**Hand-over: small AC servo motor**

I visited a specialist maker of servo amplifiers who sells axis kits through automation dealers. The kits go into labelling, dosing and pick-and-place machines. They lack a small AC servo motor of their own and want 1,500 a year.

**Output**
- 0.43 N m at 6,000 rpm (270 W), 0.47 N m at stall, and 2.1 N m peak for half a second. Continuous figures apply on a 250 x 250 x 6 mm aluminium plate in 40 °C air.
- Side load 225 N at mid-shaft, with up to 80 N pushing inward. Bearing life under these: 30,000 hours at 3,000 rpm.

**What it must fit**
- Flange: 55 mm square, pilot 40 j6 x 2.5 mm, four M5 screws on a 63 mm circle, put in from the motor's side.
- Shaft end: 9 k6 x 20 mm, keyway for a 3 mm key, M3 centre thread.
- Amplifier: 400 V class, 560 V link, 1 A continuous and 5 A peak. It reads a two-pole resolver (7 V, 10 kHz) and PTC thermistors.
- The dealers' cable sets: M23 x 1, six-pole power and twelve-pole signal.

**Limits**
- At most 135 mm behind the flange face, and 100 mm high over the connectors without plugs. Nothing may pass the 55 mm square on the other three sides.
- At most 1.3 kg.
- IP65 with plugs on. Machines are hosed down.

**Dealers**
They swap motors whole and won't set angles in the amplifier. Any motor must read its rotor position within 1 degree of the next.

**Money**
Factory cost €180, and no more than €50,000 for tools.

**Our means**
We grind, stamp, mill, wind, turn, pot and weld in house. Regular suppliers mould, cast, forge, sinter, extrude, laser-cut, spin and coat.

# The design

**What the flange has to carry**

The side load sizes the front end. It acts 10 mm ahead of the flange face. With bearing centres 12 and 89 mm behind that face, the front bearing carries 225 x 99 / 77 = 289 N and the rear one 64 N. The inward 80 N and the 2.1 N m peak also end in the front shield. The other hard case is heat: a 55 mm square frame must shed all its losses without a fan.

**Torque from a 48 mm stator**

Ferrite magnets would be cheap, but they have about a third of neodymium's flux. The stack would grow from 28 to about 84 mm, and the motor to some 177 mm against the 135 allowed. So the rotor carries NdFeB arcs, 3 mm thick, on a 19 mm core.

Nine teeth face six poles, with one coil round each tooth. A distributed winding would cross its coils outside the stack, where only 13 mm is free in front. These end turns stand out 10.6 mm.

Each coil has 156 turns of 0.265 mm wire. I expect 0.55 N m per ampere with hot magnets, so stall takes 0.47 / 0.55 = 0.86 A. At 6,000 rpm the back voltage should be 37 V x 6 = 222 V, and the 560 V link can give 560 / √2 = 396 V. The peak should need 4.5 A.

The sheets are 0.5 mm M400-50A. Thinner steel would lose less at the 300 Hz of full speed, but it costs more and needs more strokes. The cost aim decides for 0.5 mm.

Cogging repeats every 20 degrees, so the rear half of the rotor is turned by 10 degrees to cancel most of it.

**Heat**

At stall the copper loses 3 x 14.5 Ω x 0.86² = 32 W cold and about 45 W hot. Iron, seal and bearings should bring full speed to 68 W. At roughly 1 K/W from frame to air, the frame reaches about 108 °C and the winding about 130 °C.

Vacuum-cast epoxy joins winding and housing, since air pockets would insulate the coils. The housing is shrunk on the stack with 0.07 mm of interference. A pin keys the two, because the aluminium loosens by about half of that when hot.

**Holding the magnets**

At 6,000 rpm a 3.1 g magnet at 11 mm radius pulls outward with 13.5 N, or 0.11 MPa on its glue. A 0.2 mm glass bandage backs the glue up and leaves 0.4 mm of running clearance. Aluminium rings close both ends and give metal to drill away in balancing.

**Which bearing holds the shaft**

A 6000 bearing at about 4.75 kN would last (4750 / 289)³ million turns, or 24,700 hours at 3,000 rpm. That is too short. The 6001 at 5.4 kN gives 36,000 hours, so the front journal is 12 mm.

The front bearing is fixed, which keeps the shaft end still while the frame grows. The 608 behind slides, and a wave spring loads it with 62 N. The spring can't locate the shaft alone, because 80 N inward would overcome it. A circlip therefore holds the front inner ring, and a turned aluminium retainer clamps the outer ring, pulled by four M3 screws from the pilot face. An internal circlip would leave end play.

**The shaft**

It is C45, turned and then ground between centres. The weakest section in bending is the 8.6 mm grinding undercut at the shoulder: 225 N x 10 mm gives 36 MPa, and peak torque adds 17 MPa in shear. The bending reverses every turn, but even tripled by the notch it is 108 MPa, under C45's fatigue limit of about 250. The seal's track is 0.02 mm under 12 mm, so the bearing passes without scoring it.

**A frame without casting tools**

Three die castings would take most of the tool budget and still need every seat machined. At 1,500 a year I use a grooved 6063 extrusion for the housing and slices of square 6061 bar for the shields. The tool money goes mostly to the lamination dies and the insulator mould.

The housing holds about 75 cm³ of metal. In steel it would add some 0.4 kg and break the mass limit. The extruded grooves remove about 45 g, and curved pockets lighten both bearing hubs. Corner reliefs 27 mm long let M5 screws in from behind.

**Keeping wire from iron**

Slot liners stand 4 mm out of the stack, backed by moulded PPS insulators with a saddle on each tooth. Strips of 0.5 mm part the two phases in every slot. Liners, wedges and separators are ordered as NMN, a class F laminate of aramid paper and polyester film; the program lists PET in its place, with a note for the order.

**A resolver set before it leaves the factory**

The frameless resolver sits behind the rear bearing, its rotor on a tolerance ring. Its stator turns in a round seat under three clamp screws. A bench drive turns the shaft at 1,000 rpm, and the voltage of phase U falls through zero whenever a north pole passes one of its coils. A fixture turns the stator until it reads 0, 120 or 240 degrees there within 0.1, as the mean of whole turns both ways, which cancels the bench's delays. It is then clamped and read again. With three pole pairs, those three readings mean the same to the amplifier.

Direct current could pull the rotor to a known place instead, but friction and cogging would scatter it. Set within 0.5 degrees that way, two motors could differ by 1 degree before any error of the resolvers.

**Connectors, leads and water**

A power receptacle on the rear cover would make the motor 121 + 34.5 = 155.5 mm long. Both receptacles therefore stand on top, where the height limit allows it.

The power leads lie in a loose turn round a collar of the potting, which walls them off from the shaft, and rise through a 16 mm opening. The slack lets contacts be crimped with the receptacle lifted off. Resolver leads are laced round the resolver's body. The thermistor leads pass the rear wall in a glass sleeve.

O-rings seal both spigots and both receptacles, a lip seal the shaft, and foam the cover. The four pilot screws have soft sealing rings, since their holes lead inside.

**Assembly and service**

The wound stator goes into the hot housing from the front, up to a step, and is potted there. The rear housing follows, with the power leads led out first. The rotor comes next, complete with front bearing and shield. The resolver's rotor is then pressed on with the shaft's tip on an anvil, so no bearing's balls take the force.

Four screws open the cover for the resolver. To reach the rear bearing, the resolver must come off and be set again. The potted winding can't be repaired, which suits dealers who swap whole motors.

**Check against the hand-over note**

- Flange and shaft end: met as drawn, with pilot 40 x 2.5, four holes on 63, and shaft 9 x 20 with 3 mm keyway and M3. Receptacles: M23 with six and twelve poles, but their pin assignment must be compared with the cable sets.
- Length: met, 122.7 mm of 135 over the cover screws. Height: met, 89.5 mm of 100. Other sides: met, within 55 mm.
- Mass: met by estimate. The nominal figure is 1.0 kg, and the pieces add up to nearer 1.15 kg, of 1.3 allowed.
- Continuous and peak torque, and currents of 0.86 and 4.5 A: to be tested.
- Side load: met by the shaft's sum above. Inward load: met, since the circlip's groove holds over 1 kN. Bearing life: met by load, 36,000 hours in front, where the wave spring's 62 N is the most along the shaft, and 62 / 289 = 0.21 is too little to count with C3 play. The 608 gets some 62,000 at about 154 N; grease life in the hot frame is to be tested.
- Rotor position: not shown yet. Each motor is set within 0.1 degrees, so two can differ by 0.2, and resolver errors of 10 arcmin, at the setting and again at any other angle, add up to 4 x 0.167 = 0.67. Together that is 0.87 degrees at the worst, which leaves 0.13 for the bench's own error and an off-centre resolver; both must be measured.
- IP65: to be tested.
- Factory cost and tools: not costed. Extrusion, bar stock and 0.5 mm sheet serve them, but suppliers' prices and our own hours must be added up before release.

Weak spots still open:
- The frame gets too hot to touch, and without a fan this size can't avoid it. The label therefore carries the hot-surface sign, and the manual must have the machine builder guard the motor wherever hands can reach it, with openings for the cooling air. The buyer has yet to be asked about that.
- The slot insulation is good for 155 °C, and the thermistors trip only at 150 °C. A peak heats the wire by about 47 K/s, or twice that in one phase at standstill, so the amplifier must end it after half a second; thermistors are too slow. From 130 °C, that half second at standstill still ends near 177 °C, so liners, wedges and separators must become class H, and the 3 K left to the wire be tested.
- The cover's foam seals on a land only 1.8 mm wide beside the rear screws. Water can reach these screws' counterbores past the foam's edge, so if the land leaks in the IP65 test, the counterbores must be filled with sealant.

design.py (build123d, millimetres) builds the pieces and their assembly, and ends with product, the parts list, where each made piece names the folder of its shop programs. Its other words: bodies: what moves as one, the first standing still; joins: how the copies of a body hold; joints: a tree, each at 0 in the pose drawn; flexible: thin and springy; cables: drawn only; order: each copy with the way it comes from, and how far; show: about six seconds of the product at work; stands: false if it is held, hung or bolted down; mounted: what a wall, door or bench holds; in_place: wound, tied or threaded where it sits; carries: the load of its use; yearly: how many are made in a year; spec: the ratings, loads, sizes and flows of such a product; drives: what moves each axis; tools: tool points with their payload. Part 1 of 2:

FILE: design.py
"""AC servo motor with a 55 mm flange: six poles, nine potted tooth coils, a resolver and two M23 receptacles.

The shaft points to -x, and x = 0 is the flange face. Round pieces are built along their own z, which lies along x in the motor.
"""
from math import cos, degrees, radians, sin, sqrt, tan

from build123d import *


# ---- Frame
SIZE = 55
CORNER_D, BLEND_R = 73, 2
AXIS_Z = SIZE / 2
SHIELD_T = 11
HOUSING_L = 80
REAR_L = 28.5
GASKET_T, GASKET_GAP, GASKET_INSET = 1.5, 1, 0.2  # free, squeezed, and back from the edge
GASKET_ROOM_D = 57  # the gasket's recess leaves four corner pads, on which the cover is screwed down
COVER_T = 1.5
REAR_X = SHIELD_T + HOUSING_L
COVER_X = REAR_X + REAR_L
EDGE = 0.3  # broken edges
LEAD_IN = 0.5  # mouths of seats and ends of shafts

# ---- Drive end, IEC 60072 flange FF63: pilot 40 j6, four holes for M5
PILOT_D, PILOT_H = 40, 2.5
MOUNT_PCD, MOUNT_D = 63, 5.8
RECESS_D, RECESS_X = 25, 2
EXIT_D = 12.5
TIE_PCD, TIE_ANGLE = 55, 33  # the shields' screws
PILOT_PCD = 33  # these screws only pull, so 0.8 of wall between their holes and the bearing is enough
CLEAR_M3, COUNTERBORE_D = 3.4, 5.8
TIE_SEAT_X, PILOT_SEAT_X = 8, 3.5  # floors of the counterbores
SEALING_RING = (3.1, 5.5, 0.5)  # under the pilot's screws, whose holes lead inside
PITCH = {2.5: 0.45, 3: 0.5}
TAP_DRILL = {2.5: 2.05, 3: 2.5}
DRILL_POINT = 140

# ---- Housing profile
BAND = 6.7  # half width of the middle band
RIB_IN, RIB_OUT = 13, 17.5
CORNER_RIB = 23.5
GROOVE_DEPTH, GROOVE_SLOPE, RIB_SLOPE = 3, 2, 0.4
OUTER_DEPTH = 3.5
PROFILE_R = 0.5
RELIEF_L, RELIEF_WALL, RELIEF_R = 27, 17.8, 4.4  # room for the heads of the mounting screws
LABEL_L, LABEL_W, LABEL_T, LABEL_R, LABEL_X = 48, 33, 0.2, 1, 35.5
SIGN_SIDE, SIGN_SPOT = 20, (-12, -3)  # the hot-surface sign, on the label's front half

# ---- Bearings and seals
FRONT_BEARING = (12, 28, 8)  # 6001, the fixed bearing
REAR_BEARING = (8, 22, 7)  # 608, free to slide
FRONT_BEARING_X, REAR_BEARING_X = 8, 85.5
RETAINER_GAP = 0.2  # between retainer and shield, so that a bearing 0.12 under its width is still clamped
BEARING_FIT, SLIDE_FIT, SPIGOT_PLAY = 0.005, 0.02, 0.04  # the journals are k5
SEAL_D, SEAL_W, SEAL_X, SEAL_PRESS = 19, 3, 3.5, 0.1
CLIP_ROOM_D = 23
CLIP_GROOVE_D, CLIP_GROOVE_W, CLIP_T = 11.5, 1.1, 1  # DIN 471 for a shaft of 12
COLLAR_X = FRONT_BEARING_X + FRONT_BEARING[2]
RETAINER_D, RETAINER_BORE, RETAINER_T = 41, 24, 5
RETAINER_GRIP, RETAINER_FIT = 2, 0.02  # the retainer is pressed over the bearing's outer ring, which centres and carries it
RETAINER_X = COLLAR_X - RETAINER_GRIP
DOWEL_L, DOWEL_R, DOWEL_ANGLE = 12, 17.5, 45  # clocks the retainer to the shield, before the bearing enters its seat
DOWEL_HOLE_D, DOWEL_HOLE_L = 2.7, 7.5
FRONT_SPIGOT_L, RETAINER_ROOM_D = 6.5, 42
POCKET_DEPTH = 8  # curved pockets lighten the walls round both bearings
FRONT_POCKETS = dict(r=18, width=4, starts=(107, 197, 287), arc=56)
REAR_POCKETS = dict(r=17, width=6, starts=(120,), arc=230)
WAVE_D, WAVE_BORE, WAVE_T, WAVE_GAP, WAVE_PRESS = 21.6, 16.8, 0.3, 1.6, 0.1
CORD, GROOVE_W, GLAND = 1.5, 2, 1.15  # O-rings: cord, groove width and depth
SPIGOT_RING_Z = 2.6  # from a shield's face to the middle of its groove
RAMP_L, RAMP_ANGLE = 1.4, 20  # the housing's mouths open 0.3 wider than the fitted O-rings
RAMP_H = round(RAMP_L * tan(radians(RAMP_ANGLE)), 2)

# ---- Stator
STATOR_D, FRONT_BORE, REAR_BORE = 48, 48.2, 46
SHRINK_FIT = 0.07  # half of it is left when the motor is hot
SEAT_BORE = STATOR_D - SHRINK_FIT
SHEET_T, SHEETS = 0.5, 56
STACK_X, STACK_L = 32, SHEET_T * SHEETS
STACK_MID, STACK_END = STACK_X + STACK_L / 2, STACK_X + STACK_L
FREE_SHEETS = 4  # these lie ahead of the tight seat, so that the stack finds its guide pin while it still has play
SEAT_X = STACK_X + FREE_SHEETS * SHEET_T
SLOTS, POLES = 9, 6
SLOT_ANGLE = 180 / SLOTS  # from a tooth to the middle of its slot
FIRST_TOOTH = 130
TOOTH_W, SLOT_IN, SLOT_OUT, SLOT_R, SLOT_MOUTH = 4.6, 14.2, 21.2, 0.6, 2
PIN_D, PIN_L, PIN_FIT = 2.5, 4, 0.02  # guides the stator in and keys it to the housing, under the label
PIN_X = STACK_X + PIN_D / 2
NOTCH_W, NOTCH_DEPTH = 2.7, 1  # for that pin, behind the top tooth
PIN_CLEAR = 0.25  # the pin's end stays off the notch's floor: it is pressed down onto a setting plug in the bore
PEG_D, PEG_L, PEG_HOLE_D, PEG_R, PEG_ANGLES = 1.4, 2, 1.5, 22, (10, 170)  # an insulator's pegs enter the yoke behind two teeth
INSULATOR_D, INSULATOR_BORE, INSULATOR_T = 45.6, 26.6, 2
FENCE_T, FENCE_H, POST_T, POST_H, DRAFT = 1, 8.5, 1.4, 7.5, 0.5  # the walls that hold the end turns
SADDLE_H, SADDLE_HOLLOW, SADDLE_WALL = 6.5, 5, 1.2
LINER_T, LINER_OUT = 0.25, 4  # the liners stand out of the stack by the creepage distance for 400 V
LINER_L = STACK_L + 2 * LINER_OUT
LIP_GAP = SLOT_MOUTH + 0.2  # between the liner's lips
WEDGE_W, WEDGE_T, WEDGE_IN = 4.5, 0.5, SLOT_IN + LINER_T  # the wedge lies on the lips
COIL_IN, COIL_CREST, COIL_OUT, COIL_GAP = 15, 19.8, 20.8, 1.2  # the gap is the winding needle's lane
COIL_HEEL = (21.05, 3.1)  # where the bundle meets the slot's floor
COIL_BEND_R = TOOTH_W / 2 + LINER_T
SEPARATOR_W, SEPARATOR_T, SEPARATOR_OUT = 5.9, 0.5, 11  # parts the two phases of a slot, out past their end turns
SEPARATOR_L = STACK_L + 2 * SEPARATOR_OUT
PTC_D, PTC_L, PTC_BED, PTC_COILS = 3, 6, 0.04, (5, 6, 7)  # a sleeved bead is laced down into the rear end turn of one coil of each phase
POTTING_X, POTTING_END = 20.5, 76
GUARD_T, GUARD_GAP = 1.5, 0.5  # a collar of the potting runs on to the rear housing and walls the leads off from the shaft

# ---- Rotor
SHAFT_D, SHAFT_L, TIP_CHAMFER = 9, 20, 0.7  # IEC 60072 shaft end 9 k6 x 20
KEY_W, KEY_DEPTH, KEY_L, KEY_X, KEY_ANGLE = 3, 1.8, 12, -10, 145  # DIN 6885 A keyway
CENTRE_D, CENTRE_THREAD = 5, 9  # DIN 332 centre hole with M3
TAIL_CENTRE_D = 3
COLLAR_D, CORE_SEAT_D, NECK_D = 15, 13, 11
SHAFT_END = 114
UNDERCUT, UNDERCUT_W = 0.2, 1.1  # run-out for the grinding wheel
PRESS_FIT = 0.05
CORE_D, CORE_RIB_W, CORE_RIB_H = 19, 1.1, 0.6
MAGNET_T, MAGNET_ARC, MAGNET_PLAY = 3, 52, 0.3  # the play is along the shaft, in each row
MAGNET_L = STACK_L / 2 - MAGNET_PLAY
STAGGER = SLOT_ANGLE / 2  # the rotor's rear half is turned by half a period of the cogging, which cancels most of it
BANDAGE_T, AIR_GAP = 0.2, 0.4
BALANCE_T = 3
ROTOR_D = CORE_D + 2 * MAGNET_T
STATOR_BORE = ROTOR_D + 2 * (BANDAGE_T + AIR_GAP)

# ---- Resolver, size 15, and the rear housing round it
RESOLVER_D, RESOLVER_BODY_D, RESOLVER_L, RESOLVER_FLANGE = 37, 33, 16, 5
RESOLVER_ROTOR_D, RESOLVER_GAP, RESOLVER_X = 20, 0.3, 97
TAIL_D = REAR_BEARING[0] - SLIDE_FIT
TOLERANCE_D, TOLERANCE_L = 7, 8  # groove of the tolerance ring
TOLERANCE_X = RESOLVER_X + (RESOLVER_L - TOLERANCE_L) / 2
SPACER_X = REAR_BEARING_X + REAR_BEARING[2]
SPACER_BORE, SPACER_L = 8.03, RESOLVER_X - SPACER_X
REAR_SPIGOT_L = REAR_X - REAR_BEARING_X
WALL_BORE, ROOM_D, RESOLVER_CLEAR = 16, 45, 1.5
CLAMP_PCD, CLAMP_ANGLE, CLAMP_ROOM_D = 43, 50, 8.5
CLAMP_WASHER = (3.2, 8, 0.8)
CLAMP_GAP = 0.25  # the resolver's flange stands this far out of its seat, so that a thin flange in a deep seat is still clamped
CLAMP_Z = RESOLVER_X + RESOLVER_FLANGE - CLAMP_GAP - REAR_X  # floor of the resolver's room
LEAD_HOLE_D, LEAD_HOLE_R, LEAD_SLOT_W, LEAD_SLOT_END, LEAD_SLOT_Z = 4, 17.5, 7, 18.8, 3  # way of the thermistor's leads
LEAD_SLEEVE, SLEEVE_X = (2, 3, 20), POTTING_END - 2  # covers them from inside the potting to the far end of that hole
REAR_SEAT_Z = 9  # floor of the counterbores
EARTH_R, EARTH_ANGLE, LUG_T, LUG_L = 18.3, 30, 0.6, 9
LOCK_WASHER = (3.2, 6, 0.4)
TIE_THREAD, COVER_THREAD, CLAMP_THREAD, EARTH_THREAD, SOCKET_THREAD = 8, 7.5, 5.5, 6, 4.6  # depths of the tapped holes

# ---- Receptacles, M23 x 1
POWER_X, SIGNAL_X = 74, 105.5
SOCKET_SIZE, SOCKET_T, SOCKET_R, SOCKET_PCD, SOCKET_HOLE = 25, 2.2, 2.4, 28, 2.7  # the standard 25 flange, holes on a 19.8 square
SOCKET_TUBE_D, SOCKET_THREAD_D, SOCKET_NOSE_D = 24.4, 23, 21.5
SOCKET_NECK_D = 22.4
FLUTE_D = 5  # shallow flutes let the screws' heads pass down beside the tube
POWER = dict(neck=0, base=17.5, ring=19, collar=20.5, thread=(21, 30), top=34.5)  # heights above the motor
SIGNAL = dict(neck=5.2, base=8, ring=9.5, collar=12.5, thread=(14, 23), top=24.5)
SHELL_RING, SCRIBE = (19.5, 2), 0.1  # the ring seals against the nut of the cable's plug
OPENING_D, OPENING_FLOOR = 16, 20
SOCKET_RING_D = 18
SHELL_SPIGOT_D, SHELL_SPIGOT_L, SHELL_BORE = 20, 4, 19
INSERT_D, INSERT_L, INSERT_DEPTH = 17, 8, 20
BEAD, BEAD_H = 0.4, 1  # the beads that lock shell and insert in
PIN_TAIL, PIN_NOSE = 3, 8
POWER_PIN, SIGNAL_PIN = (2, 3), (1, 1.8)  # contact and crimp barrel
EARTH_AHEAD = 2  # the earth contact is longer, so it makes first and breaks last
SHROUD_D, SHROUD_BACK, SHROUD_FRONT, CHAMBER_D = 15.8, 7, 3, 3.2  # each power contact lies in a chamber of its own


def polar(r, angle):
    return r * cos(radians(angle)), r * sin(radians(angle))


def circle_of(pcd, count, start=0):
    return [polar(pcd / 2, start + 360 / count * k) for k in range(count)]


MOUNT_HOLES = circle_of(MOUNT_PCD, 4, 45)
FRONT_TIES = circle_of(TIE_PCD, 4, TIE_ANGLE)
REAR_TIES = circle_of(TIE_PCD, 2, TIE_ANGLE) + circle_of(TIE_PCD, 2, -TIE_ANGLE)  # all in the side ribs, clear of the receptacles
PILOT_HOLES = circle_of(PILOT_PCD, 4)
CLAMPS = circle_of(CLAMP_PCD, 3, CLAMP_ANGLE)
EARTH = polar(EARTH_R, EARTH_ANGLE)
DOWEL = polar(DOWEL_R, DOWEL_ANGLE)
PEGS = [polar(PEG_R, angle) for angle in PEG_ANGLES]
SOCKET_HOLES = circle_of(SOCKET_PCD, 4, 45)
POWER_PINS = circle_of(10, 6)  # the last is the earth
SIGNAL_PINS = circle_of(11.6, 9, 20) + circle_of(4.4, 3)
TEETH = [FIRST_TOOTH + 360 // SLOTS * k for k in range(SLOTS)]
UP, DOWN = (Align.CENTER, Align.CENTER, Align.MIN), (Align.CENTER, Align.CENTER, Align.MAX)


def half_section(points):
    """A section of (radius, z) points, to revolve about z."""
    with BuildSketch(Plane.XZ) as section:
        Polygon(*points, align=None)
    return section.sketch


def ring_section(bore, d, length, edge):
    """The (radius, z) points of a ring with four broken edges."""
    a, b = bore / 2, d / 2
    return [(a, edge), (a + edge, 0), (b - edge, 0), (b, edge), (b, length - edge), (b - edge, length), (a + edge, length), (a, length - edge)]


def outline(inset=0, corner_d=CORNER_D, blend=BLEND_R):
    """The frame's square with its corners turned off and blended."""
    with BuildSketch() as square:
        Rectangle(SIZE - 2 * inset, SIZE - 2 * inset)
        Circle(corner_d / 2 - inset, mode=Mode.INTERSECT)
        if blend:
            fillet(square.vertices(), blend)
    return square.sketch


def rims(part, *levels):
    """The outer edges of the largest flat face at each of those heights."""
    return [edge for z in levels for edge in part.faces().filter_by_position(Axis.Z, z, z).sort_by(SortBy.AREA)[-1].outer_wire().edges()]


def pockets(r, width, starts, arc):
    """Curved slots about the axis."""
    middles = [CenterArc((0, 0), r, start, arc) for start in starts]
    with BuildSketch() as sketch:
        for middle in middles:
            SlotArc(middle, width)
    return sketch.sketch


def drilled_depth(d, thread):
    return round(thread + 1.5 * PITCH[d] + 0.1, 1)


def point_length(d):
    return d / 2 / tan(radians(DRILL_POINT / 2))


def tapped_hole(d, thread):
    """A blind tapped hole from z = 0 downward, with the drilled run-out and the drill's point."""
    core, depth = TAP_DRILL[d] / 2, drilled_depth(d, thread)
    with BuildPart() as hole:
        revolve(half_section([(0, 0), (d / 2, 0), (d / 2, -thread), (core, -thread), (core, -depth), (0, -depth - point_length(2 * core))]), Axis.Z)
    return hole.part


def spigot(bore, face, end):
    """The (radius, z) points of a shield's spigot with its O-ring groove, from the shield's face to the spigot's end."""
    r, way = (bore - SPIGOT_PLAY) / 2, 1 if end > face else -1
    near, far, root = face + way * (SPIGOT_RING_Z - GROOVE_W / 2), face + way * (SPIGOT_RING_Z + GROOVE_W / 2), bore / 2 - GLAND
    return [(r, face), (r, near), (root, near), (root, far), (r, far), (r, end - way * LEAD_IN), (r - LEAD_IN, end)]


def top_plane(z):
    """The frame's top face at z along the piece, with x along the shaft."""
    return Plane((0, SIZE / 2, z), x_dir=(0, 0, 1), z_dir=(0, 1, 0))


# ---------------------------------------------------------------- Frame
HUB_END = RETAINER_X - RETAINER_GAP
SHIELD_PILOT = [(PILOT_D / 2 - EDGE, -PILOT_H), (PILOT_D / 2, EDGE - PILOT_H), (PILOT_D / 2, 0), (CORNER_D / 2, 0)]
SHIELD_END = SHIELD_T + FRONT_SPIGOT_L
SHIELD_SPIGOT = spigot(FRONT_BORE, SHIELD_T, SHIELD_END)
SHIELD_BORE = [  # room for the retainer, bearing seat, room for the circlip, seat of the seal
    (RETAINER_ROOM_D / 2 + LEAD_IN, SHIELD_END), (RETAINER_ROOM_D / 2, SHIELD_END - LEAD_IN), (RETAINER_ROOM_D / 2, HUB_END),
    (FRONT_BEARING[1] / 2 + EDGE, HUB_END), (FRONT_BEARING[1] / 2, HUB_END - EDGE), (FRONT_BEARING[1] / 2, FRONT_BEARING_X),
    (CLIP_ROOM_D / 2, FRONT_BEARING_X), (CLIP_ROOM_D / 2, SEAL_X + SEAL_W), (SEAL_D / 2 + EDGE, SEAL_X + SEAL_W),
    (SEAL_D / 2, SEAL_X + SEAL_W - LEAD_IN), (SEAL_D / 2, SEAL_X), (EXIT_D / 2, SEAL_X), (EXIT_D / 2, RECESS_X)]
SHIELD_RECESS = [(RECESS_D / 2 + EDGE, -PILOT_H), (RECESS_D / 2, EDGE - PILOT_H), (RECESS_D / 2, RECESS_X)]


def make_front_shield():
    with BuildPart() as shield:
        revolve(half_section([*SHIELD_PILOT, (CORNER_D / 2, SHIELD_T), *SHIELD_SPIGOT, *SHIELD_BORE, *SHIELD_RECESS[::-1]]), Axis.Z)
        extrude(outline(), SIZE, both=True, mode=Mode.INTERSECT)
        chamfer(rims(shield, 0, SHIELD_T), EDGE)
        with Locations(*MOUNT_HOLES):
            Hole(MOUNT_D / 2)
        for holes, face, seat in ((FRONT_TIES, 0, TIE_SEAT_X), (PILOT_HOLES, -PILOT_H, PILOT_SEAT_X)):
            with Locations(*[Location((x, y, face), (180, 0, 0)) for x, y in holes]):
                CounterBoreHole(CLEAR_M3 / 2, COUNTERBORE_D / 2, seat - face)
        with Locations(*MOUNT_HOLES, *FRONT_TIES):
            Cone(MOUNT_D / 2 + EDGE, 0, MOUNT_D / 2 + EDGE, align=UP, mode=Mode.SUBTRACT)
        with Locations((*DOWEL, HUB_END)):
            Cylinder(DOWEL_HOLE_D / 2, DOWEL_HOLE_L, align=DOWN, mode=Mode.SUBTRACT)
            Cone(0, DOWEL_HOLE_D / 2 + LEAD_IN, DOWEL_HOLE_D / 2 + LEAD_IN, align=DOWN, mode=Mode.SUBTRACT)
        with BuildSketch(Plane.XY.offset(HUB_END)):
            add(pockets(**FRONT_POCKETS))
        extrude(amount=POCKET_DEPTH, dir=(0, 0, -1), mode=Mode.SUBTRACT)
    return shield.part


def housing_profile():
    """The extrusion's outside: two grooves beside each corner rib, and two more on each side and underneath. The top is flat between them."""
    face = SIZE / 2
    inner = [(face, BAND), (face - GROOVE_DEPTH, BAND + GROOVE_SLOPE), (face - GROOVE_DEPTH, RIB_IN - RIB_SLOPE), (face, RIB_IN)]
    outer = [(face, RIB_OUT), (face - OUTER_DEPTH, RIB_OUT), (face - OUTER_DEPTH, CORNER_RIB - OUTER_DEPTH), (face, CORNER_RIB)]
    with BuildSketch() as grooves:
        for groove in (inner, outer, [(y, x) for x, y in outer[::-1]]):
            Polygon(*groove[::-1], align=None)
        mirror(about=Plane.XZ)
        Polygon(*[(y, -x) for x, y in inner[::-1]], align=None)  # the underside is like the sides
        mirror(about=Plane.YZ)
    with BuildSketch() as section:
        add(outline())
        add(grooves.sketch, mode=Mode.SUBTRACT)
        fillet([v for v in section.vertices() if Vector(v).length < CORNER_D / 2 - 0.01], PROFILE_R)
    return section.sketch


HOUSING_BORE = [  # ramp, clear bore, the stator's tight seat and its step, ramp
    (FRONT_BORE / 2 + RAMP_H, 0), (FRONT_BORE / 2, RAMP_L), (FRONT_BORE / 2, SEAT_X - LEAD_IN - SHIELD_T), (SEAT_BORE / 2, SEAT_X - SHIELD_T),
    (SEAT_BORE / 2, STACK_END - SHIELD_T), (REAR_BORE / 2, STACK_END - SHIELD_T), (REAR_BORE / 2, HOUSING_L - RAMP_L), (REAR_BORE / 2 + RAMP_H, HOUSING_L)]


def make_housing():
    with BuildPart() as housing:
        extrude(housing_profile(), HOUSING_L, dir=(0, 0, 1))
        revolve(half_section([(0, 0), *HOUSING_BORE, (0, HOUSING_L)]), Axis.Z, mode=Mode.SUBTRACT)
        with BuildSketch():
            with PolarLocations(0, 4):
                with Locations((RELIEF_WALL, RELIEF_WALL)):
                    RectangleRounded(SIZE / 2, SIZE / 2, RELIEF_R, align=Align.MIN)
        extrude(amount=RELIEF_L, mode=Mode.SUBTRACT)
        with Locations(*[Location((x, y, 0), (180, 0, 0)) for x, y in FRONT_TIES], *[Location((x, y, HOUSING_L)) for x, y in REAR_TIES]):
            add(tapped_hole(3, TIE_THREAD), mode=Mode.SUBTRACT)
        with Locations(top_plane(PIN_X - SHIELD_T)):
            Hole((PIN_D - PIN_FIT) / 2, PIN_L)
        with Locations(top_plane(POWER_X - SHIELD_T)):
            Hole(OPENING_D / 2, SIZE / 2 - OPENING_FLOOR)
            mouths = [edge for edge in housing.edges(Select.LAST) if edge.geom_type != GeomType.LINE]
            chamfer(mouths, EDGE)  # the power leads are drawn over these edges
            with Locations(*SOCKET_HOLES):
                add(tapped_hole(2.5, SOCKET_THREAD), mode=Mode.SUBTRACT)
    return housing.part


REAR_SPIGOT = spigot(REAR_BORE, 0, -REAR_SPIGOT_L)
SEAT_R, SEAT_FLOOR = (REAR_BEARING[1] + SLIDE_FIT) / 2, SPACER_X + WAVE_GAP - REAR_X
RESOLVER_R, RESOLVER_Z = (RESOLVER_D + SLIDE_FIT) / 2, RESOLVER_X - REAR_X
REAR_SEAT = [(SEAT_R + LEAD_IN, -REAR_SPIGOT_L), (SEAT_R, LEAD_IN - REAR_SPIGOT_L), (SEAT_R, SEAT_FLOOR), (WALL_BORE / 2, SEAT_FLOOR)]
GASKET_Z = REAR_L - GASKET_GAP
REAR_ROOM = [
    (GASKET_ROOM_D / 2, REAR_L), (GASKET_ROOM_D / 2, GASKET_Z), (ROOM_D / 2 + EDGE, GASKET_Z), (ROOM_D / 2, GASKET_Z - EDGE),
    (ROOM_D / 2, CLAMP_Z), (RESOLVER_R + EDGE, CLAMP_Z), (RESOLVER_R, CLAMP_Z - EDGE),
    (RESOLVER_R, RESOLVER_Z), (RESOLVER_BODY_D / 2, RESOLVER_Z), (RESOLVER_BODY_D / 2, RESOLVER_Z - RESOLVER_CLEAR), (WALL_BORE / 2, RESOLVER_Z - RESOLVER_CLEAR)]


def make_rear_housing():
    with BuildPart() as rear:
        revolve(half_section([*REAR_SPIGOT[::-1], (CORNER_D / 2, 0), (CORNER_D / 2, REAR_L), *REAR_ROOM, *REAR_SEAT[::-1]]), Axis.Z)
        extrude(outline(), SIZE, both=True, mode=Mode.INTERSECT)
        chamfer(rims(rear, 0), EDGE)
        with BuildSketch(Plane.XY.offset(-REAR_SPIGOT_L)):
            add(pockets(**REAR_POCKETS))
        extrude(amount=POCKET_DEPTH, dir=(0, 0, 1), mode=Mode.SUBTRACT)
        with BuildSketch(Plane.XY.offset(CLAMP_Z)):  # room for the resolver's clamps
            with Locations(*CLAMPS):
                Circle(CLAMP_ROOM_D / 2)
        extrude(amount=REAR_L, mode=Mode.SUBTRACT)
        with BuildSketch(Plane.XY.offset(LEAD_SLOT_Z)):
            SlotCenterPoint((0, (LEAD_HOLE_R + LEAD_SLOT_END) / 2), (0, LEAD_SLOT_END), LEAD_SLOT_W)
        extrude(amount=CLAMP_Z, mode=Mode.SUBTRACT)
        with Locations((0, LEAD_HOLE_R, 0)):
            Hole(LEAD_HOLE_D / 2)
        with Locations(*[(x, y, CLAMP_Z) for x, y in CLAMPS]):
            add(tapped_hole(3, CLAMP_THREAD), mode=Mode.SUBTRACT)
        with Locations(Plane.XY.offset(REAR_L)):
            with Locations(*REAR_TIES):
                CounterBoreHole(CLEAR_M3 / 2, COUNTERBORE_D / 2, REAR_L - REAR_SEAT_Z)
            with Locations(*MOUNT_HOLES):
                add(tapped_hole(3, COVER_THREAD), mode=Mode.SUBTRACT)
        with Locations(Location((*EARTH, -REAR_SPIGOT_L), (180, 0, 0))):
            add(tapped_hole(3, EARTH_THREAD), mode=Mode.SUBTRACT)
        with Locations(top_plane(SIGNAL_X - REAR_X)):
            Hole(OPENING_D / 2, SIZE / 2 - OPENING_FLOOR)
            with Locations(*SOCKET_HOLES):
                add(tapped_hole(2.5, SOCKET_THREAD), mode=Mode.SUBTRACT)
    return rear.part


def make_rear_cover():
    with BuildPart() as cover:
        extrude(outline(), COVER_T)
        with Locations(*MOUNT_HOLES):
            Hole(CLEAR_M3 / 2)
    return cover.part


def make_cover_gasket():
    with BuildPart() as gasket:
        extrude(outline(GASKET_INSET, GASKET_ROOM_D, 0), GASKET_T)
        Hole(ROOM_D / 2)
    return gasket.part


GRIP_R = (FRONT_BEARING[1] - RETAINER_FIT) / 2
RETAINER_RIM = [(RETAINER_D / 2 - EDGE, 0), (RETAINER_D / 2, EDGE), (RETAINER_D / 2, RETAINER_T - EDGE), (RETAINER_D / 2 - EDGE, RETAINER_T)]
RETAINER_SEAT = [(GRIP_R + EDGE, 0), (GRIP_R, EDGE), (GRIP_R, RETAINER_GRIP), (RETAINER_BORE / 2, RETAINER_GRIP), (RETAINER_BORE / 2, RETAINER_T)]


def make_bearing_retainer():
    with BuildPart() as retainer:
        revolve(half_section([*RETAINER_RIM, *RETAINER_SEAT[::-1]]), Axis.Z)
        with Locations(*PILOT_HOLES):
            Hole(3 / 2)
        with Locations(DOWEL):
            Hole((PIN_D - PIN_FIT) / 2)
    return retainer.part


def make_label():
    with BuildPart() as label:
        with BuildSketch():
            RectangleRounded(LABEL_L, LABEL_W, LABEL_R)
        extrude(amount=LABEL_T)
    return label.part


# ---------------------------------------------------------------- Stator
def slot_half_width(s):
    """Half the slot's width at s from the axis, between teeth with parallel flanks."""
    return s * tan(radians(SLOT_ANGLE)) - TOOTH_W / 2 / cos(radians(SLOT_ANGLE))


SLOT_HALF = [(STATOR_BORE / 2 - 1, SLOT_MOUTH / 2, 0), (SLOT_IN, SLOT_MOUTH / 2, 0), (SLOT_IN, slot_half_width(SLOT_IN), SHEET_T / 2), (SLOT_OUT, slot_half_width(SLOT_OUT), SLOT_R)]
SLOT_OUTLINE = [(s, -w, r) for s, w, r in SLOT_HALF] + SLOT_HALF[::-1]  # along x, with each corner's radius


def slots():
    with BuildSketch() as slot:
        Polygon(*[(s, w) for s, w, _ in SLOT_OUTLINE], align=None)
        fillet(slot.vertices().group_by(Axis.X)[-1], SLOT_R)
        fillet([v for v in slot.vertices().group_by(Axis.X)[1] if abs(v.Y) > SLOT_MOUTH], SHEET_T / 2)
    with BuildSketch() as pattern:
        with PolarLocations(0, SLOTS, FIRST_TOOTH + SLOT_ANGLE):
            add(slot.sketch)
    return pattern.sketch


def make_stator_lamination():
    with BuildPart() as sheet:
        with BuildSketch():
            Circle(STATOR_D / 2)
            Circle(STATOR_BORE / 2, mode=Mode.SUBTRACT)
            add(slots(), mode=Mode.SUBTRACT)
            with Locations(*PEGS):
                Circle(PEG_HOLE_D / 2, mode=Mode.SUBTRACT)
            with Locations((0, STATOR_D / 2)):
                RectangleRounded(NOTCH_W, 2 * NOTCH_DEPTH, SHEET_T / 2, mode=Mode.SUBTRACT)
        extrude(amount=SHEET_T)
    return sheet.part


def make_end_insulator():
    """A plate like the stator's sheet, with a fence outside the end turns. On each tooth a hollow saddle backs the liners' ends and bears the coil's pull, and a post stands inside it."""
    r, lean, top = INSULATOR_D / 2, FENCE_H * tan(radians(DRAFT)), INSULATOR_T + FENCE_H
    inside, outside = COIL_IN - POST_T / 2, r - FENCE_T / 2
    with BuildPart() as saddle:
        with BuildSketch(Plane.YZ.offset(COIL_IN)):
            Rectangle(TOOTH_W, SADDLE_H - TOOTH_W / 2, align=(Align.CENTER, Align.MIN))
            with Locations((0, SADDLE_H - TOOTH_W / 2)):
                Circle(TOOTH_W / 2)
        extrude(amount=outside - COIL_IN)
        with BuildSketch(Plane.XY.offset(INSULATOR_T)):
            with Locations((COIL_IN, 0)):
                Rectangle(POST_T, TOOTH_W - 2 * EDGE, align=(Align.MAX, Align.CENTER))
        extrude(amount=POST_H, taper=DRAFT)
        with Locations((inside, 0, INSULATOR_T)):
            Box(POST_T, TOOTH_W / 2, SADDLE_H - INSULATOR_T - LEAD_IN, align=(Align.MIN, Align.CENTER, Align.MIN))
    with BuildPart() as insulator:
        with BuildSketch():
            Circle(r)
            Circle(INSULATOR_BORE / 2, mode=Mode.SUBTRACT)
            add(slots(), mode=Mode.SUBTRACT)
        extrude(amount=INSULATOR_T)
        revolve(half_section([(r - FENCE_T, INSULATOR_T), (r, INSULATOR_T), (r - lean, top), (r - FENCE_T + lean, top)]), Axis.Z)
        with PolarLocations(0, SLOTS, FIRST_TOOTH):
            add(saddle.part)
        with BuildSketch():
            with PolarLocations((COIL_IN + COIL_OUT) / 2, SLOTS, FIRST_TOOTH):
                SlotOverall(COIL_OUT - COIL_IN, TOOTH_W - 2 * SADDLE_WALL)
        extrude(amount=SADDLE_HOLLOW, taper=2 * DRAFT, mode=Mode.SUBTRACT)
        with Locations(*PEGS):
            Cylinder(PEG_D / 2, PEG_L, align=DOWN)
    return insulator.part


LINER_HALF = [(SLOT_IN, LIP_GAP / 2), (SLOT_IN, slot_half_width(SLOT_IN)), (SLOT_OUT, slot_half_width(SLOT_OUT))]  # lip, leg and floor


def make_slot_liner():
    with BuildPart() as liner:
        with BuildSketch():
            with BuildLine():
                FilletPolyline(*[(s, -w) for s, w in LINER_HALF], *LINER_HALF[::-1], radius=SLOT_R)
                offset(amount=LINER_T, side=Side.LEFT)
            make_face()
        extrude(amount=LINER_L, dir=(0, 0, 1))
    return liner.part


def make_slot_wedge():
    with BuildPart() as wedge:
        Box(LINER_L, WEDGE_W, WEDGE_T, align=UP)
    return wedge.part


def make_phase_separator():
    with BuildPart() as separator:
        Box(SEPARATOR_L, SEPARATOR_W, SEPARATOR_T, align=UP)
    return separator.part


def coil_side(u):
    """How far the coil reaches from the middle of its tooth, at u from the axis."""
    return u * tan(radians(SLOT_ANGLE)) - COIL_GAP / 2 / cos(radians(SLOT_ANGLE))


def make_coil():  # 156 turns round a tooth that points along x, drawn as one bundle, which the enamelled wire fills to 65%
    back = [(COIL_OUT, COIL_BEND_R), COIL_HEEL, (COIL_CREST, coil_side(COIL_CREST))]
    behind_wedge = Plane(Vector(*polar(WEDGE_IN + WEDGE_T, SLOT_ANGLE)), z_dir=Vector(*polar(1, SLOT_ANGLE)))
    with BuildPart() as coil:
        with BuildSketch():  # in the slot the turns spread as far as the wedge
            Polygon((SLOT_IN - 1, COIL_BEND_R), *back, (SLOT_IN - 1, coil_side(SLOT_IN - 1)), align=None)
        extrude(amount=LINER_L / 2)
        split(bisect_by=behind_wedge)
        mirror(about=Plane.XZ)
        with BuildSketch(Plane.XY.offset(LINER_L / 2)):
            Polygon((COIL_IN, COIL_BEND_R), *back, (COIL_IN, coil_side(COIL_IN)), align=None)
        revolve(axis=Axis((0, 0, LINER_L / 2), (1, 0, 0)), revolution_arc=180)
        mirror(about=Plane.XY)
    return coil.part


def make_thermistor():
    with BuildPart() as sensor:
        Cylinder(PTC_D / 2, PTC_L, align=UP)
        fillet(sensor.edges().filter_by(GeomType.CIRCLE), PTC_D / 3)
    return sensor.part


# Where the stator's pieces lie, with z along the shaft from the flange face. A bead lies along its end turn's crown, which slopes like the slot.
INSULATOR_PLACES = [Pos(0, 0, STACK_X) * Rot(0, 180, 0), Pos(0, 0, STACK_END)]
COIL_PLACES = [Pos(0, 0, STACK_MID) * Rot(0, 0, tooth) for tooth in TEETH]
LINER_PLACES = [coil * Rot(0, 0, SLOT_ANGLE) * Pos(0, 0, -LINER_L / 2) for coil in COIL_PLACES]
WEDGE_PLACES = [coil * Rot(0, 0, SLOT_ANGLE) * Pos(WEDGE_IN, 0, 0) * Rot(0, 90, 0) for coil in COIL_PLACES]
SEPARATOR_PLACES = [wedge * Pos(0, SEPARATOR_T / 2, WEDGE_T + SEPARATOR_W / 2) * Rot(90, 0, 0) for wedge in WEDGE_PLACES]
PTC_PLACES = [COIL_PLACES[k] * Pos(COIL_IN, 0, LINER_L / 2 + coil_side(COIL_IN)) * Rot(0, 90 - SLOT_ANGLE, 0) * Pos(PTC_BED - PTC_D / 2, 0, 0) for k in PTC_COILS]


def make_potting():
    """Resin cast in the housing round a mandrel: it fills the slots and buries the end turns, links and thermistors."""
    bore, guard, end = STATOR_BORE / 2, STATOR_BORE / 2 + GUARD_T, REAR_BEARING_X - GUARD_GAP
    buried = [(make_slot_liner(), LINER_PLACES), (make_slot_wedge(), WEDGE_PLACES), (make_phase_separator(), SEPARATOR_PLACES),
              (make_thermistor(), PTC_PLACES), (make_coil(), COIL_PLACES), (make_end_insulator(), INSULATOR_PLACES)]
    with BuildPart() as resin:
        with BuildSketch(Plane.XY.offset(STACK_X)):
            add(slots())
            Circle(bore, mode=Mode.SUBTRACT)
        extrude(amount=STACK_L)
        revolve(half_section([(bore + LEAD_IN, POTTING_X), (FRONT_BORE / 2, POTTING_X), (FRONT_BORE / 2, STACK_X), (bore, STACK_X), (bore, POTTING_X + LEAD_IN)]), Axis.Z)
        revolve(half_section([(bore, STACK_END), (REAR_BORE / 2, STACK_END), (REAR_BORE / 2, POTTING_END), (guard + LEAD_IN, POTTING_END), (guard, end), (bore, end)]), Axis.Z)
        with Locations((0, LEAD_HOLE_R, SLEEVE_X)):
            Cylinder(LEAD_SLEEVE[1] / 2, LEAD_SLEEVE[2], align=UP, mode=Mode.SUBTRACT)
        add([place * piece for piece, places in buried for place in places], mode=Mode.SUBTRACT)
    return resin.solids().sort_by(SortBy.VOLUME)[-1]  # the saddles' hollows stay empty


# ---------------------------------------------------------------- Rotor
CORE_X, CORE_END = STACK_X - BALANCE_T, STACK_END + BALANCE_T
JOURNAL_R, TAIL_JOURNAL_R = (FRONT_BEARING[0] + BEARING_FIT) / 2, (REAR_BEARING[0] + BEARING_FIT) / 2
TRACK_R = (FRONT_BEARING[0] - SLIDE_FIT) / 2  # the bearing slips over the seal's track without scoring it
CLIP_X = FRONT_BEARING_X - CLIP_GROOVE_W


def notch(r, start, end, depth=UNDERCUT):
    return [(r, start), (r - depth, start), (r - depth, end), (r, end)]


SHAFT_FRONT = [
    (SHAFT_D / 2 - TIP_CHAMFER, -SHAFT_L), (SHAFT_D / 2, TIP_CHAMFER - SHAFT_L), *notch(SHAFT_D / 2, -UNDERCUT_W, 0)[:3],
    (TRACK_R - LEAD_IN, 0), (TRACK_R, 2 * LEAD_IN), (TRACK_R, CLIP_X), *notch(JOURNAL_R, CLIP_X, FRONT_BEARING_X, JOURNAL_R - CLIP_GROOVE_D / 2)[1:],
    *notch(JOURNAL_R, COLLAR_X - UNDERCUT_W, COLLAR_X)[:3], (COLLAR_D / 2 - EDGE, COLLAR_X), (COLLAR_D / 2, COLLAR_X + EDGE), (COLLAR_D / 2, CORE_X)]
SHAFT_REAR = [
    (CORE_SEAT_D / 2, CORE_X), (CORE_SEAT_D / 2, CORE_END + LEAD_IN), (NECK_D / 2, CORE_END + 5 * LEAD_IN), (NECK_D / 2, REAR_BEARING_X - EDGE),
    (NECK_D / 2 - EDGE, REAR_BEARING_X), *notch(TAIL_JOURNAL_R, REAR_BEARING_X, REAR_BEARING_X + UNDERCUT_W)[1:], (TAIL_JOURNAL_R, SPACER_X), (TAIL_D / 2, SPACER_X),
    *notch(TAIL_D / 2, TOLERANCE_X, TOLERANCE_X + TOLERANCE_L, (TAIL_D - TOLERANCE_D) / 2), (TAIL_D / 2, SHAFT_END - LEAD_IN), (TAIL_D / 2 - LEAD_IN, SHAFT_END)]


def centre_depth(d):
    """The depth of a 60 degree centre cone."""
    return d / 2 / tan(radians(30))


def make_shaft():
    with BuildPart() as shaft:
        revolve(half_section([(0, centre_depth(CENTRE_D) - SHAFT_L), (CENTRE_D / 2, -SHAFT_L), *SHAFT_FRONT, *SHAFT_REAR,
                              (TAIL_CENTRE_D / 2, SHAFT_END), (0, SHAFT_END - centre_depth(TAIL_CENTRE_D))]), Axis.Z)
        with Locations(Location((0, 0, -SHAFT_L), (180, 0, 0))):
            add(tapped_hole(3, CENTRE_THREAD), mode=Mode.SUBTRACT)
        with BuildSketch(Plane((SHAFT_D / 2, 0, KEY_X), x_dir=(0, 0, 1), z_dir=(1, 0, 0))):
            SlotOverall(KEY_L, KEY_W)
        extrude(amount=-KEY_DEPTH, mode=Mode.SUBTRACT)
    return shaft.part


CORE_BORE = CORE_SEAT_D - PRESS_FIT


def make_rotor_lamination():
    with BuildPart() as sheet:
        with BuildSketch():
            Circle(CORE_D / 2)
            with PolarLocations(CORE_D / 2, POLES, 180 / POLES):  # the ribs space the magnets
                RectangleRounded(2 * CORE_RIB_H, CORE_RIB_W, SHEET_T / 2)
            Circle(CORE_BORE / 2, mode=Mode.SUBTRACT)
        extrude(amount=SHEET_T)
    return sheet.part


def make_magnet():
    with BuildPart() as magnet:
        with BuildSketch(Plane.XZ.rotated((0, 0, -MAGNET_ARC / 2))):
            with Locations((CORE_D / 2, 0)):
                Rectangle(MAGNET_T, MAGNET_L, align=Align.MIN)
        revolve(axis=Axis.Z, revolution_arc=MAGNET_ARC)
    return magnet.part


def make_ring(bore, d, length, edge=0):
    with BuildPart() as ring:
        Cylinder(d / 2, length, align=UP)
        Hole(bore / 2)
        if edge:
            chamfer(ring.edges().filter_by(GeomType.CIRCLE), edge)
    return ring.part


def make_balance_ring():
    return make_ring(CORE_BORE, ROTOR_D, BALANCE_T, EDGE)


def make_resolver_spacer():
    return make_ring(SPACER_BORE, NECK_D, SPACER_L, EDGE)


def make_bandage():
    return make_ring(ROTOR_D, ROTOR_D + 2 * BANDAGE_T, STACK_L)


# ---------------------------------------------------------------- Bought parts
def make_inner_ring(bore, d, width):
    with BuildPart() as ring:
        Cylinder(bore / 2 + 0.16 * (d - bore), width, align=UP)
        Hole(bore / 2)
        with Locations((0, 0, width / 2)):  # the raceway
            Torus((bore + d) / 4, 0.15 * (d - bore) + SLIDE_FIT, mode=Mode.SUBTRACT)
    return ring.part


def make_outer_ring(bore, d, width):
    with BuildPart() as ring:
        Cylinder(d / 2, width, align=UP)
        chamfer(ring.edges().filter_by(GeomType.CIRCLE), EDGE)
        Hole(bore / 2 + 0.18 * (d - bore))
        with Locations((0, 0, width / 2)):  # the row of balls, drawn as one with this ring
            Torus((bore + d) / 4, 0.15 * (d - bore))
    return ring.part


def make_shaft_seal():  # drawn a little into its seat and into the shaft, which it presses
    r, lip = SEAL_D / 2 + SEAL_PRESS, TRACK_R - SEAL_PRESS
    with BuildPart() as seal:
        revolve(half_section([(lip + 0.6, 0), (r, 0), (r, SEAL_W), (r - 1, SEAL_W), (r - 1, 1), (lip + 1.3, 1), (lip + 0.8, SEAL_W - 0.2),
                              (lip, SEAL_W - 0.2), (lip, SEAL_W - 0.8)]), Axis.Z)
    return seal.part


def make_circlip():
    r = CLIP_GROOVE_D / 2
    with BuildPart() as clip:
        with BuildSketch():
            with Locations((0, -0.4)):
                Circle(r + 1.7)
            with Locations((-2, r + 1.2), (2, r + 1.2)):
                Circle(1.7)
                Circle(0.85, mode=Mode.SUBTRACT)
            Circle(r, mode=Mode.SUBTRACT)
            Rectangle(1, 2 * r, align=(Align.CENTER, Align.MIN), mode=Mode.SUBTRACT)
        extrude(amount=CLIP_T)
    return clip.part


def make_wave_spring():  # three waves and a gap, drawn a little into the bearing and the seat that it presses
    rise = (WAVE_GAP - WAVE_T) / 2 + WAVE_PRESS
    with BuildPart() as spring:
        for angle in range(5, 360, 10):
            with BuildSketch(Plane.XZ.rotated((0, 0, angle))):
                with Locations(((WAVE_D + WAVE_BORE) / 4, WAVE_GAP / 2 + rise * sin(radians(3 * angle)))):
                    Rectangle((WAVE_D - WAVE_BORE) / 2, WAVE_T)
        loft()
    return spring.part


def make_tolerance_ring():  # a slit band with raised waves
    with BuildPart() as ring:
        with BuildSketch():
            Circle(REAR_BEARING[0] / 2 + SLIDE_FIT)
            with PolarLocations(REAR_BEARING[0] / 2 + 0.2, 12):
                Circle(0.5, mode=Mode.SUBTRACT)
            Circle(TOLERANCE_D / 2 - SLIDE_FIT, mode=Mode.SUBTRACT)
            Rectangle(TOLERANCE_D, 0.5, align=(Align.MIN, Align.CENTER), mode=Mode.SUBTRACT)
        extrude(amount=TOLERANCE_L)
    return ring.part


def make_resolver_stator():
    bore, body, flange = RESOLVER_ROTOR_D / 2 + RESOLVER_GAP, RESOLVER_BODY_D / 2, RESOLVER_D / 2
    with BuildPart() as stator:
        revolve(half_section([(bore, 0), (flange - EDGE, 0), (flange, EDGE), (flange, RESOLVER_FLANGE), (body, RESOLVER_FLANGE),
                              (body, RESOLVER_L - LEAD_IN), (body - LEAD_IN, RESOLVER_L), (bore, RESOLVER_L)]), Axis.Z)
    return stator.part


def make_resolver_rotor():
    return make_ring(REAR_BEARING[0], RESOLVER_ROTOR_D, RESOLVER_L, EDGE)


def make_o_ring(bore, cord):
    with BuildPart() as ring:
        Torus((bore + cord) / 2, cord / 2)
    return ring.part


def make_dowel(length):
    with BuildPart() as pin:
        Cylinder(PIN_D / 2, length, align=UP)
        chamfer(pin.edges().filter_by(GeomType.CIRCLE), 0.1 * PIN_D)
    return pin.part


def make_warning_sign():  # its print isn't drawn
    with BuildPart() as sign:
        with BuildSketch() as triangle:
            RegularPolygon(SIGN_SIDE / sqrt(3), 3, rotation=90)
            fillet(triangle.vertices(), LABEL_R)
        extrude(amount=LABEL_T)
    return sign.part


def make_earth_lug():
    bore, d, _ = LOCK_WASHER
    with BuildPart() as lug:
        with BuildSketch():
            Circle(d / 2)
            Rectangle(LUG_L - 2, 2.4, align=(Align.MIN, Align.CENTER))
            Circle(bore / 2, mode=Mode.SUBTRACT)
        extrude(amount=LUG_T)
        with BuildSketch(Plane.YZ.offset(LUG_L)):  # the crimp barrel
            with Locations((0, 1.3)):
                Circle(1.25)
                Circle(0.65, mode=Mode.SUBTRACT)
        extrude(amount=-LUG_L / 2)
    return lug.part


def make_screw(d, length, head_d, head_h, key, crown):
    """A screw with a hexagon socket; crown is the radius at the top of its head."""
    with BuildPart() as screw:
        Cylinder(head_d / 2, head_h, align=UP)
        fillet(screw.edges().sort_by(Axis.Z)[-1], crown)
        Cylinder(d / 2, length, align=DOWN)
        chamfer(screw.edges().sort_by(Axis.Z)[0], 0.12 * d)
        with BuildSketch(Plane.XY.offset(head_h)):
            RegularPolygon(key / 2, 6, major_radius=False)
        extrude(amount=-0.55 * head_h, mode=Mode.SUBTRACT)
    return screw.part


def make_cap_screw(d, length):
    return make_screw(d, length, {2.5: 4.5, 3: 5.5}[d], d, d - 0.5, 0.1 * d)

def make_receptacle_base(neck, base, **_):
    with BuildPart() as body:
        with BuildSketch():
            RectangleRounded(SOCKET_SIZE, SOCKET_SIZE, SOCKET_R)
        extrude(amount=SOCKET_T)
        chamfer(body.edges().group_by(Axis.Z)[-1], 0.15)
        Cylinder(SOCKET_TUBE_D / 2, base, align=UP)
        fillet(body.edges().sort_by(Axis.Z)[-1], LEAD_IN)
        with BuildSketch(Plane.XY.offset(SOCKET_T)):
            with Locations(*SOCKET_HOLES):
                Circle(FLUTE_D / 2)
        extrude(amount=base, mode=Mode.SUBTRACT)
        if neck:
            revolve(half_section([(SOCKET_NECK_D / 2, SOCKET_T), (SOCKET_SIZE / 2, SOCKET_T), (SOCKET_SIZE / 2, neck + LEAD_IN), (SOCKET_NECK_D / 2, neck)]), Axis.Z, mode=Mode.SUBTRACT)
        with Locations((0, 0, base)):
            CounterBoreHole(OPENING_D / 2, SHELL_SPIGOT_D / 2, SHELL_SPIGOT_L)
        with Locations((0, 0, base - SHELL_SPIGOT_L)):
            Cylinder(SHELL_SPIGOT_D / 2 + BEAD, BEAD_H, align=UP, mode=Mode.SUBTRACT)
        with Locations(*SOCKET_HOLES):
            Hole(SOCKET_HOLE / 2)
        with BuildSketch():  # groove for the O-ring under the flange
            Circle(SOCKET_RING_D / 2 + GROOVE_W - 0.2)
            Circle(SOCKET_RING_D / 2 - 0.2, mode=Mode.SUBTRACT)
        extrude(amount=GLAND, mode=Mode.SUBTRACT)
    return body.part


def make_receptacle_shell(base, ring, collar, thread, top, **_):
    crest, nose, groove, half = SOCKET_THREAD_D / 2, SOCKET_NOSE_D / 2, SHELL_RING[0] / 2, SHELL_RING[1] / 2
    foot, floor = base - SHELL_SPIGOT_L, top - INSERT_DEPTH + INSERT_L
    # The M23 x 1 thread stands at its major diameter, with each turn scribed as a ring
    turns = [point for z in range(thread[0] + 1, thread[1]) for point in ((crest, z - SCRIBE), (crest - SCRIBE, z), (crest, z + SCRIBE))]
    with BuildPart() as shell:
        revolve(half_section([
            (INSERT_D / 2, foot), *notch(SHELL_SPIGOT_D / 2, foot, foot + BEAD_H, -BEAD)[1:], (SHELL_SPIGOT_D / 2, base),
            (crest - EDGE, base), (crest - EDGE, ring - half),
            (groove, ring - half), (groove, ring + half), (crest, ring + half), (crest, collar - EDGE), (nose, collar), (nose, thread[0]),
            (crest, thread[0] + EDGE), *turns, (crest, thread[1] - EDGE), (nose, thread[1]), (nose, top - EDGE), (nose - EDGE, top),
            (SHELL_BORE / 2 + EDGE, top), (SHELL_BORE / 2, top - EDGE), (SHELL_BORE / 2, floor), (INSERT_D / 2, floor)]), Axis.Z)
        with Locations((0, 0, floor - INSERT_L)):
            Cylinder(INSERT_D / 2 + BEAD, BEAD_H, align=UP, mode=Mode.SUBTRACT)
        with Locations((SHELL_BORE / 2, 0, floor)):  # the key that clocks the plug
            Box(1.6, 1.5, top - floor - 2, align=UP)
    return shell.part


def make_receptacle_insert(pins, pin, shrouded=False):
    with BuildPart() as insert:
        Cylinder(INSERT_D / 2, INSERT_L, align=UP)
        Cylinder(INSERT_D / 2 + BEAD, BEAD_H, align=UP)
        with Locations(*pins):
            Hole(pin[0] / 2)
        if shrouded:
            for z, length in ((0, -SHROUD_BACK), (INSERT_L, SHROUD_FRONT)):
                with BuildSketch(Plane.XY.offset(z)):
                    Circle(SHROUD_D / 2)
                    with Locations(*pins):
                        Circle(CHAMBER_D / 2, mode=Mode.SUBTRACT)
                extrude(amount=length)
    return insert.part


def make_pin(d, barrel, ahead=0):
    with BuildPart() as pin:
        Cylinder(d / 2, PIN_TAIL + INSERT_L + PIN_NOSE + ahead, align=UP)
        fillet(pin.edges().sort_by(Axis.Z)[-1], 0.4 * d)
        Cylinder(barrel / 2, PIN_TAIL, align=UP)
        with Locations((0, 0, PIN_TAIL + INSERT_L)):  # the collar that latches it in the insert
            Cone(barrel / 2, d / 2, d / 2, align=UP)
        Cylinder(barrel / 4, PIN_TAIL - LEAD_IN, align=UP, mode=Mode.SUBTRACT)
    return pin.part


# ---------------------------------------------------------------- Places
def on_axis(x, turn=0, spot=(0, 0), forward=False):
    """A piece's z along the shaft at x, turned about it; forward points it at the drive end."""
    return Pos(x, spot[0], AXIS_Z + spot[1]) * Location(Plane.YZ) * Rot(0, 0, turn) * Rot(0, 180 * forward, 0)


def on_top(x, height=0, spot=(0, 0)):
    return Pos(x + spot[0], spot[1], SIZE + height)


FRONT_RING_D, REAR_RING_D = 45.5, 43.5  # bores of the spigots' O-rings
POWER_INSERT_Z, SIGNAL_INSERT_Z = POWER["top"] - INSERT_DEPTH, SIGNAL["top"] - INSERT_DEPTH
MAGNET_PLACES = [(STACK_X + MAGNET_PLAY / 2 + STACK_L / 2 * row, KEY_ANGLE + STAGGER * row + 360 / POLES * k) for row in range(2) for k in range(POLES)]
CLAMP_X = RESOLVER_X + RESOLVER_FLANGE
LUG_WAY = EARTH_ANGLE - 100  # the lug points round the potting's collar

if __name__ == "__main__":
    stator_sheet, rotor_sheet, insulator = make_stator_lamination(), make_rotor_lamination(), make_end_insulator()
    liner, wedge, coil, magnet, balance_ring = make_slot_liner(), make_slot_wedge(), make_coil(), make_magnet(), make_balance_ring()
    separator, thermistor = make_phase_separator(), make_thermistor()
    front_screw, long_screw, small_screw = make_cap_screw(3, 10), make_cap_screw(3, 16), make_cap_screw(2.5, 6)
    short_screw, cover_screw, clamp_washer = make_cap_screw(3, 6), make_screw(3, 8, 5.7, 1.65, 2, 1.4), make_ring(*CLAMP_WASHER)
    base_ring, shell_ring, sealing_ring = make_o_ring(SOCKET_RING_D, CORD), make_o_ring(*SHELL_RING), make_ring(*SEALING_RING)
    power_pin, signal_pin, lock_washer = make_pin(*POWER_PIN), make_pin(*SIGNAL_PIN), make_ring(*LOCK_WASHER)
    assembly = Compound(children=[
        on_axis(SHIELD_T) * make_housing(),  # Housing-1
        on_axis(0) * make_front_shield(),  # Front shield-1
        on_axis(REAR_X) * make_rear_housing(),  # Rear housing-1
        on_axis(COVER_X - (GASKET_GAP + GASKET_T) / 2) * make_cover_gasket(),  # Cover gasket-1
        on_axis(COVER_X) * make_rear_cover(),  # Rear cover-1
        on_top(LABEL_X) * make_label(),  # Label-1
        on_top(LABEL_X, LABEL_T, SIGN_SPOT) * make_warning_sign(),  # Warning sign-1
        on_axis(SHIELD_T + SPIGOT_RING_Z) * make_o_ring(FRONT_RING_D, CORD),  # Front O-ring-1
        on_axis(REAR_X - SPIGOT_RING_Z) * make_o_ring(REAR_RING_D, CORD),  # Rear O-ring-1
        *[on_axis(TIE_SEAT_X, spot=spot, forward=True) * front_screw for spot in FRONT_TIES],  # Front screw
        *[on_axis(REAR_X + REAR_SEAT_Z, spot=spot) * long_screw for spot in REAR_TIES],  # Rear screw
        *[on_axis(PILOT_SEAT_X, spot=spot, forward=True) * sealing_ring for spot in PILOT_HOLES],  # Sealing ring
        *[on_axis(PILOT_SEAT_X - SEALING_RING[2], spot=spot, forward=True) * long_screw for spot in PILOT_HOLES],  # Retainer screw
        *[on_axis(COVER_X + COVER_T, spot=spot) * cover_screw for spot in MOUNT_HOLES],  # Cover screw
        *[on_axis(STACK_X + SHEET_T * k) * stator_sheet for k in range(SHEETS)],  # Stator lamination
        Pos(PIN_X, 0, AXIS_Z + STATOR_D / 2 - NOTCH_DEPTH + PIN_CLEAR) * make_dowel(PIN_L),  # Stator pin-1
        *[on_axis(0) * place * insulator for place in INSULATOR_PLACES],  # End insulator
        *[on_axis(0) * place * liner for place in LINER_PLACES],  # Slot liner
        *[on_axis(0) * place * wedge for place in WEDGE_PLACES],  # Slot wedge
        *[on_axis(0) * place * separator for place in SEPARATOR_PLACES],  # Phase separator
        *[on_axis(0) * place * coil for place in COIL_PLACES],  # Stator coil
        *[on_axis(0) * place * thermistor for place in PTC_PLACES],  # Thermistor
        on_axis(0) * make_potting(),  # Potting-1
        on_axis(0, KEY_ANGLE) * make_shaft(),  # Shaft-1
        *[on_axis(STACK_X + SHEET_T * k, KEY_ANGLE + STAGGER * (2 * k // SHEETS)) * rotor_sheet for k in range(SHEETS)],  # Rotor lamination
        *[on_axis(x) * balance_ring for x in (CORE_X, STACK_END)],  # Balance ring
        *[on_axis(x, angle) * magnet for x, angle in MAGNET_PLACES],  # Rotor magnet
        on_axis(STACK_X) * make_bandage(),  # Bandage-1
        on_axis(SEAL_X + SEAL_W, forward=True) * make_shaft_seal(),  # Shaft seal-1
        on_axis(FRONT_BEARING_X - CLIP_T) * make_circlip(),  # Circlip-1
        on_axis(FRONT_BEARING_X) * make_inner_ring(*FRONT_BEARING),  # Front bearing inner ring-1
        on_axis(FRONT_BEARING_X) * make_outer_ring(*FRONT_BEARING),  # Front bearing outer ring-1
        on_axis(RETAINER_X) * make_bearing_retainer(),  # Bearing retainer-1
        on_axis(RETAINER_X + RETAINER_T - DOWEL_L, spot=DOWEL) * make_dowel(DOWEL_L),  # Retainer dowel-1
        on_axis(REAR_BEARING_X) * make_inner_ring(*REAR_BEARING),  # Rear bearing inner ring-1
        on_axis(REAR_BEARING_X) * make_outer_ring(*REAR_BEARING),  # Rear bearing outer ring-1
        on_axis(SPACER_X) * make_wave_spring(),  # Wave spring-1
        on_axis(SPACER_X) * make_resolver_spacer(),  # Resolver spacer-1
        on_axis(TOLERANCE_X) * make_tolerance_ring(),  # Tolerance ring-1
        on_axis(RESOLVER_X) * make_resolver_rotor(),  # Resolver rotor-1
        on_axis(RESOLVER_X) * make_resolver_stator(),  # Resolver stator-1
        *[on_axis(CLAMP_X, spot=spot) * clamp_washer for spot in CLAMPS],  # Clamp washer
        *[on_axis(CLAMP_X + CLAMP_WASHER[2], spot=spot) * lock_washer for spot in CLAMPS],  # Lock washer
        *[on_axis(CLAMP_X + CLAMP_WASHER[2] + LOCK_WASHER[2], spot=spot) * short_screw for spot in CLAMPS],  # Clamp screw
        on_axis(SLEEVE_X, spot=(0, LEAD_HOLE_R)) * make_ring(*LEAD_SLEEVE),  # Lead sleeve-1
        on_axis(REAR_BEARING_X, LUG_WAY + 180, EARTH, True) * make_earth_lug(),  # Earth lug-1
        on_axis(REAR_BEARING_X - LUG_T, spot=EARTH, forward=True) * lock_washer,  # Lock washer-4
        on_axis(REAR_BEARING_X - LUG_T - LOCK_WASHER[2], spot=EARTH, forward=True) * short_screw,  # Earth screw-1
        on_top(POWER_X) * make_receptacle_base(**POWER),  # Power receptacle base-1
        on_top(POWER_X) * make_receptacle_shell(**POWER),  # Power receptacle shell-1
        on_top(POWER_X, POWER_INSERT_Z) * make_receptacle_insert(POWER_PINS, POWER_PIN, shrouded=True),  # Power insert-1
        *[on_top(POWER_X, POWER_INSERT_Z - PIN_TAIL, spot) * power_pin for spot in POWER_PINS[:-1]],  # Power pin
        on_top(POWER_X, POWER_INSERT_Z - PIN_TAIL, POWER_PINS[-1]) * make_pin(*POWER_PIN, EARTH_AHEAD),  # Earth pin-1
        on_top(SIGNAL_X) * make_receptacle_base(**SIGNAL),  # Signal receptacle base-1
        on_top(SIGNAL_X) * make_receptacle_shell(**SIGNAL),  # Signal receptacle shell-1
        on_top(SIGNAL_X, SIGNAL_INSERT_Z) * make_receptacle_insert(SIGNAL_PINS, SIGNAL_PIN),  # Signal insert-1
        *[on_top(SIGNAL_X, SIGNAL_INSERT_Z - PIN_TAIL, spot) * signal_pin for spot in SIGNAL_PINS],  # Signal pin
        *[on_top(x, GLAND / 2) * base_ring for x in (POWER_X, SIGNAL_X)],  # Base O-ring
        *[on_top(x, kind["ring"]) * shell_ring for x, kind in ((POWER_X, POWER), (SIGNAL_X, SIGNAL))],  # Shell O-ring
        *[on_top(x, SOCKET_T, spot) * small_screw for x in (POWER_X, SIGNAL_X) for spot in SOCKET_HOLES],  # Receptacle screw
    ])


# ---------------------------------------------------------------- Wiring
def copies(piece, count, first=1):
    return [f"{piece}-{n}" for n in range(first, first + count)]
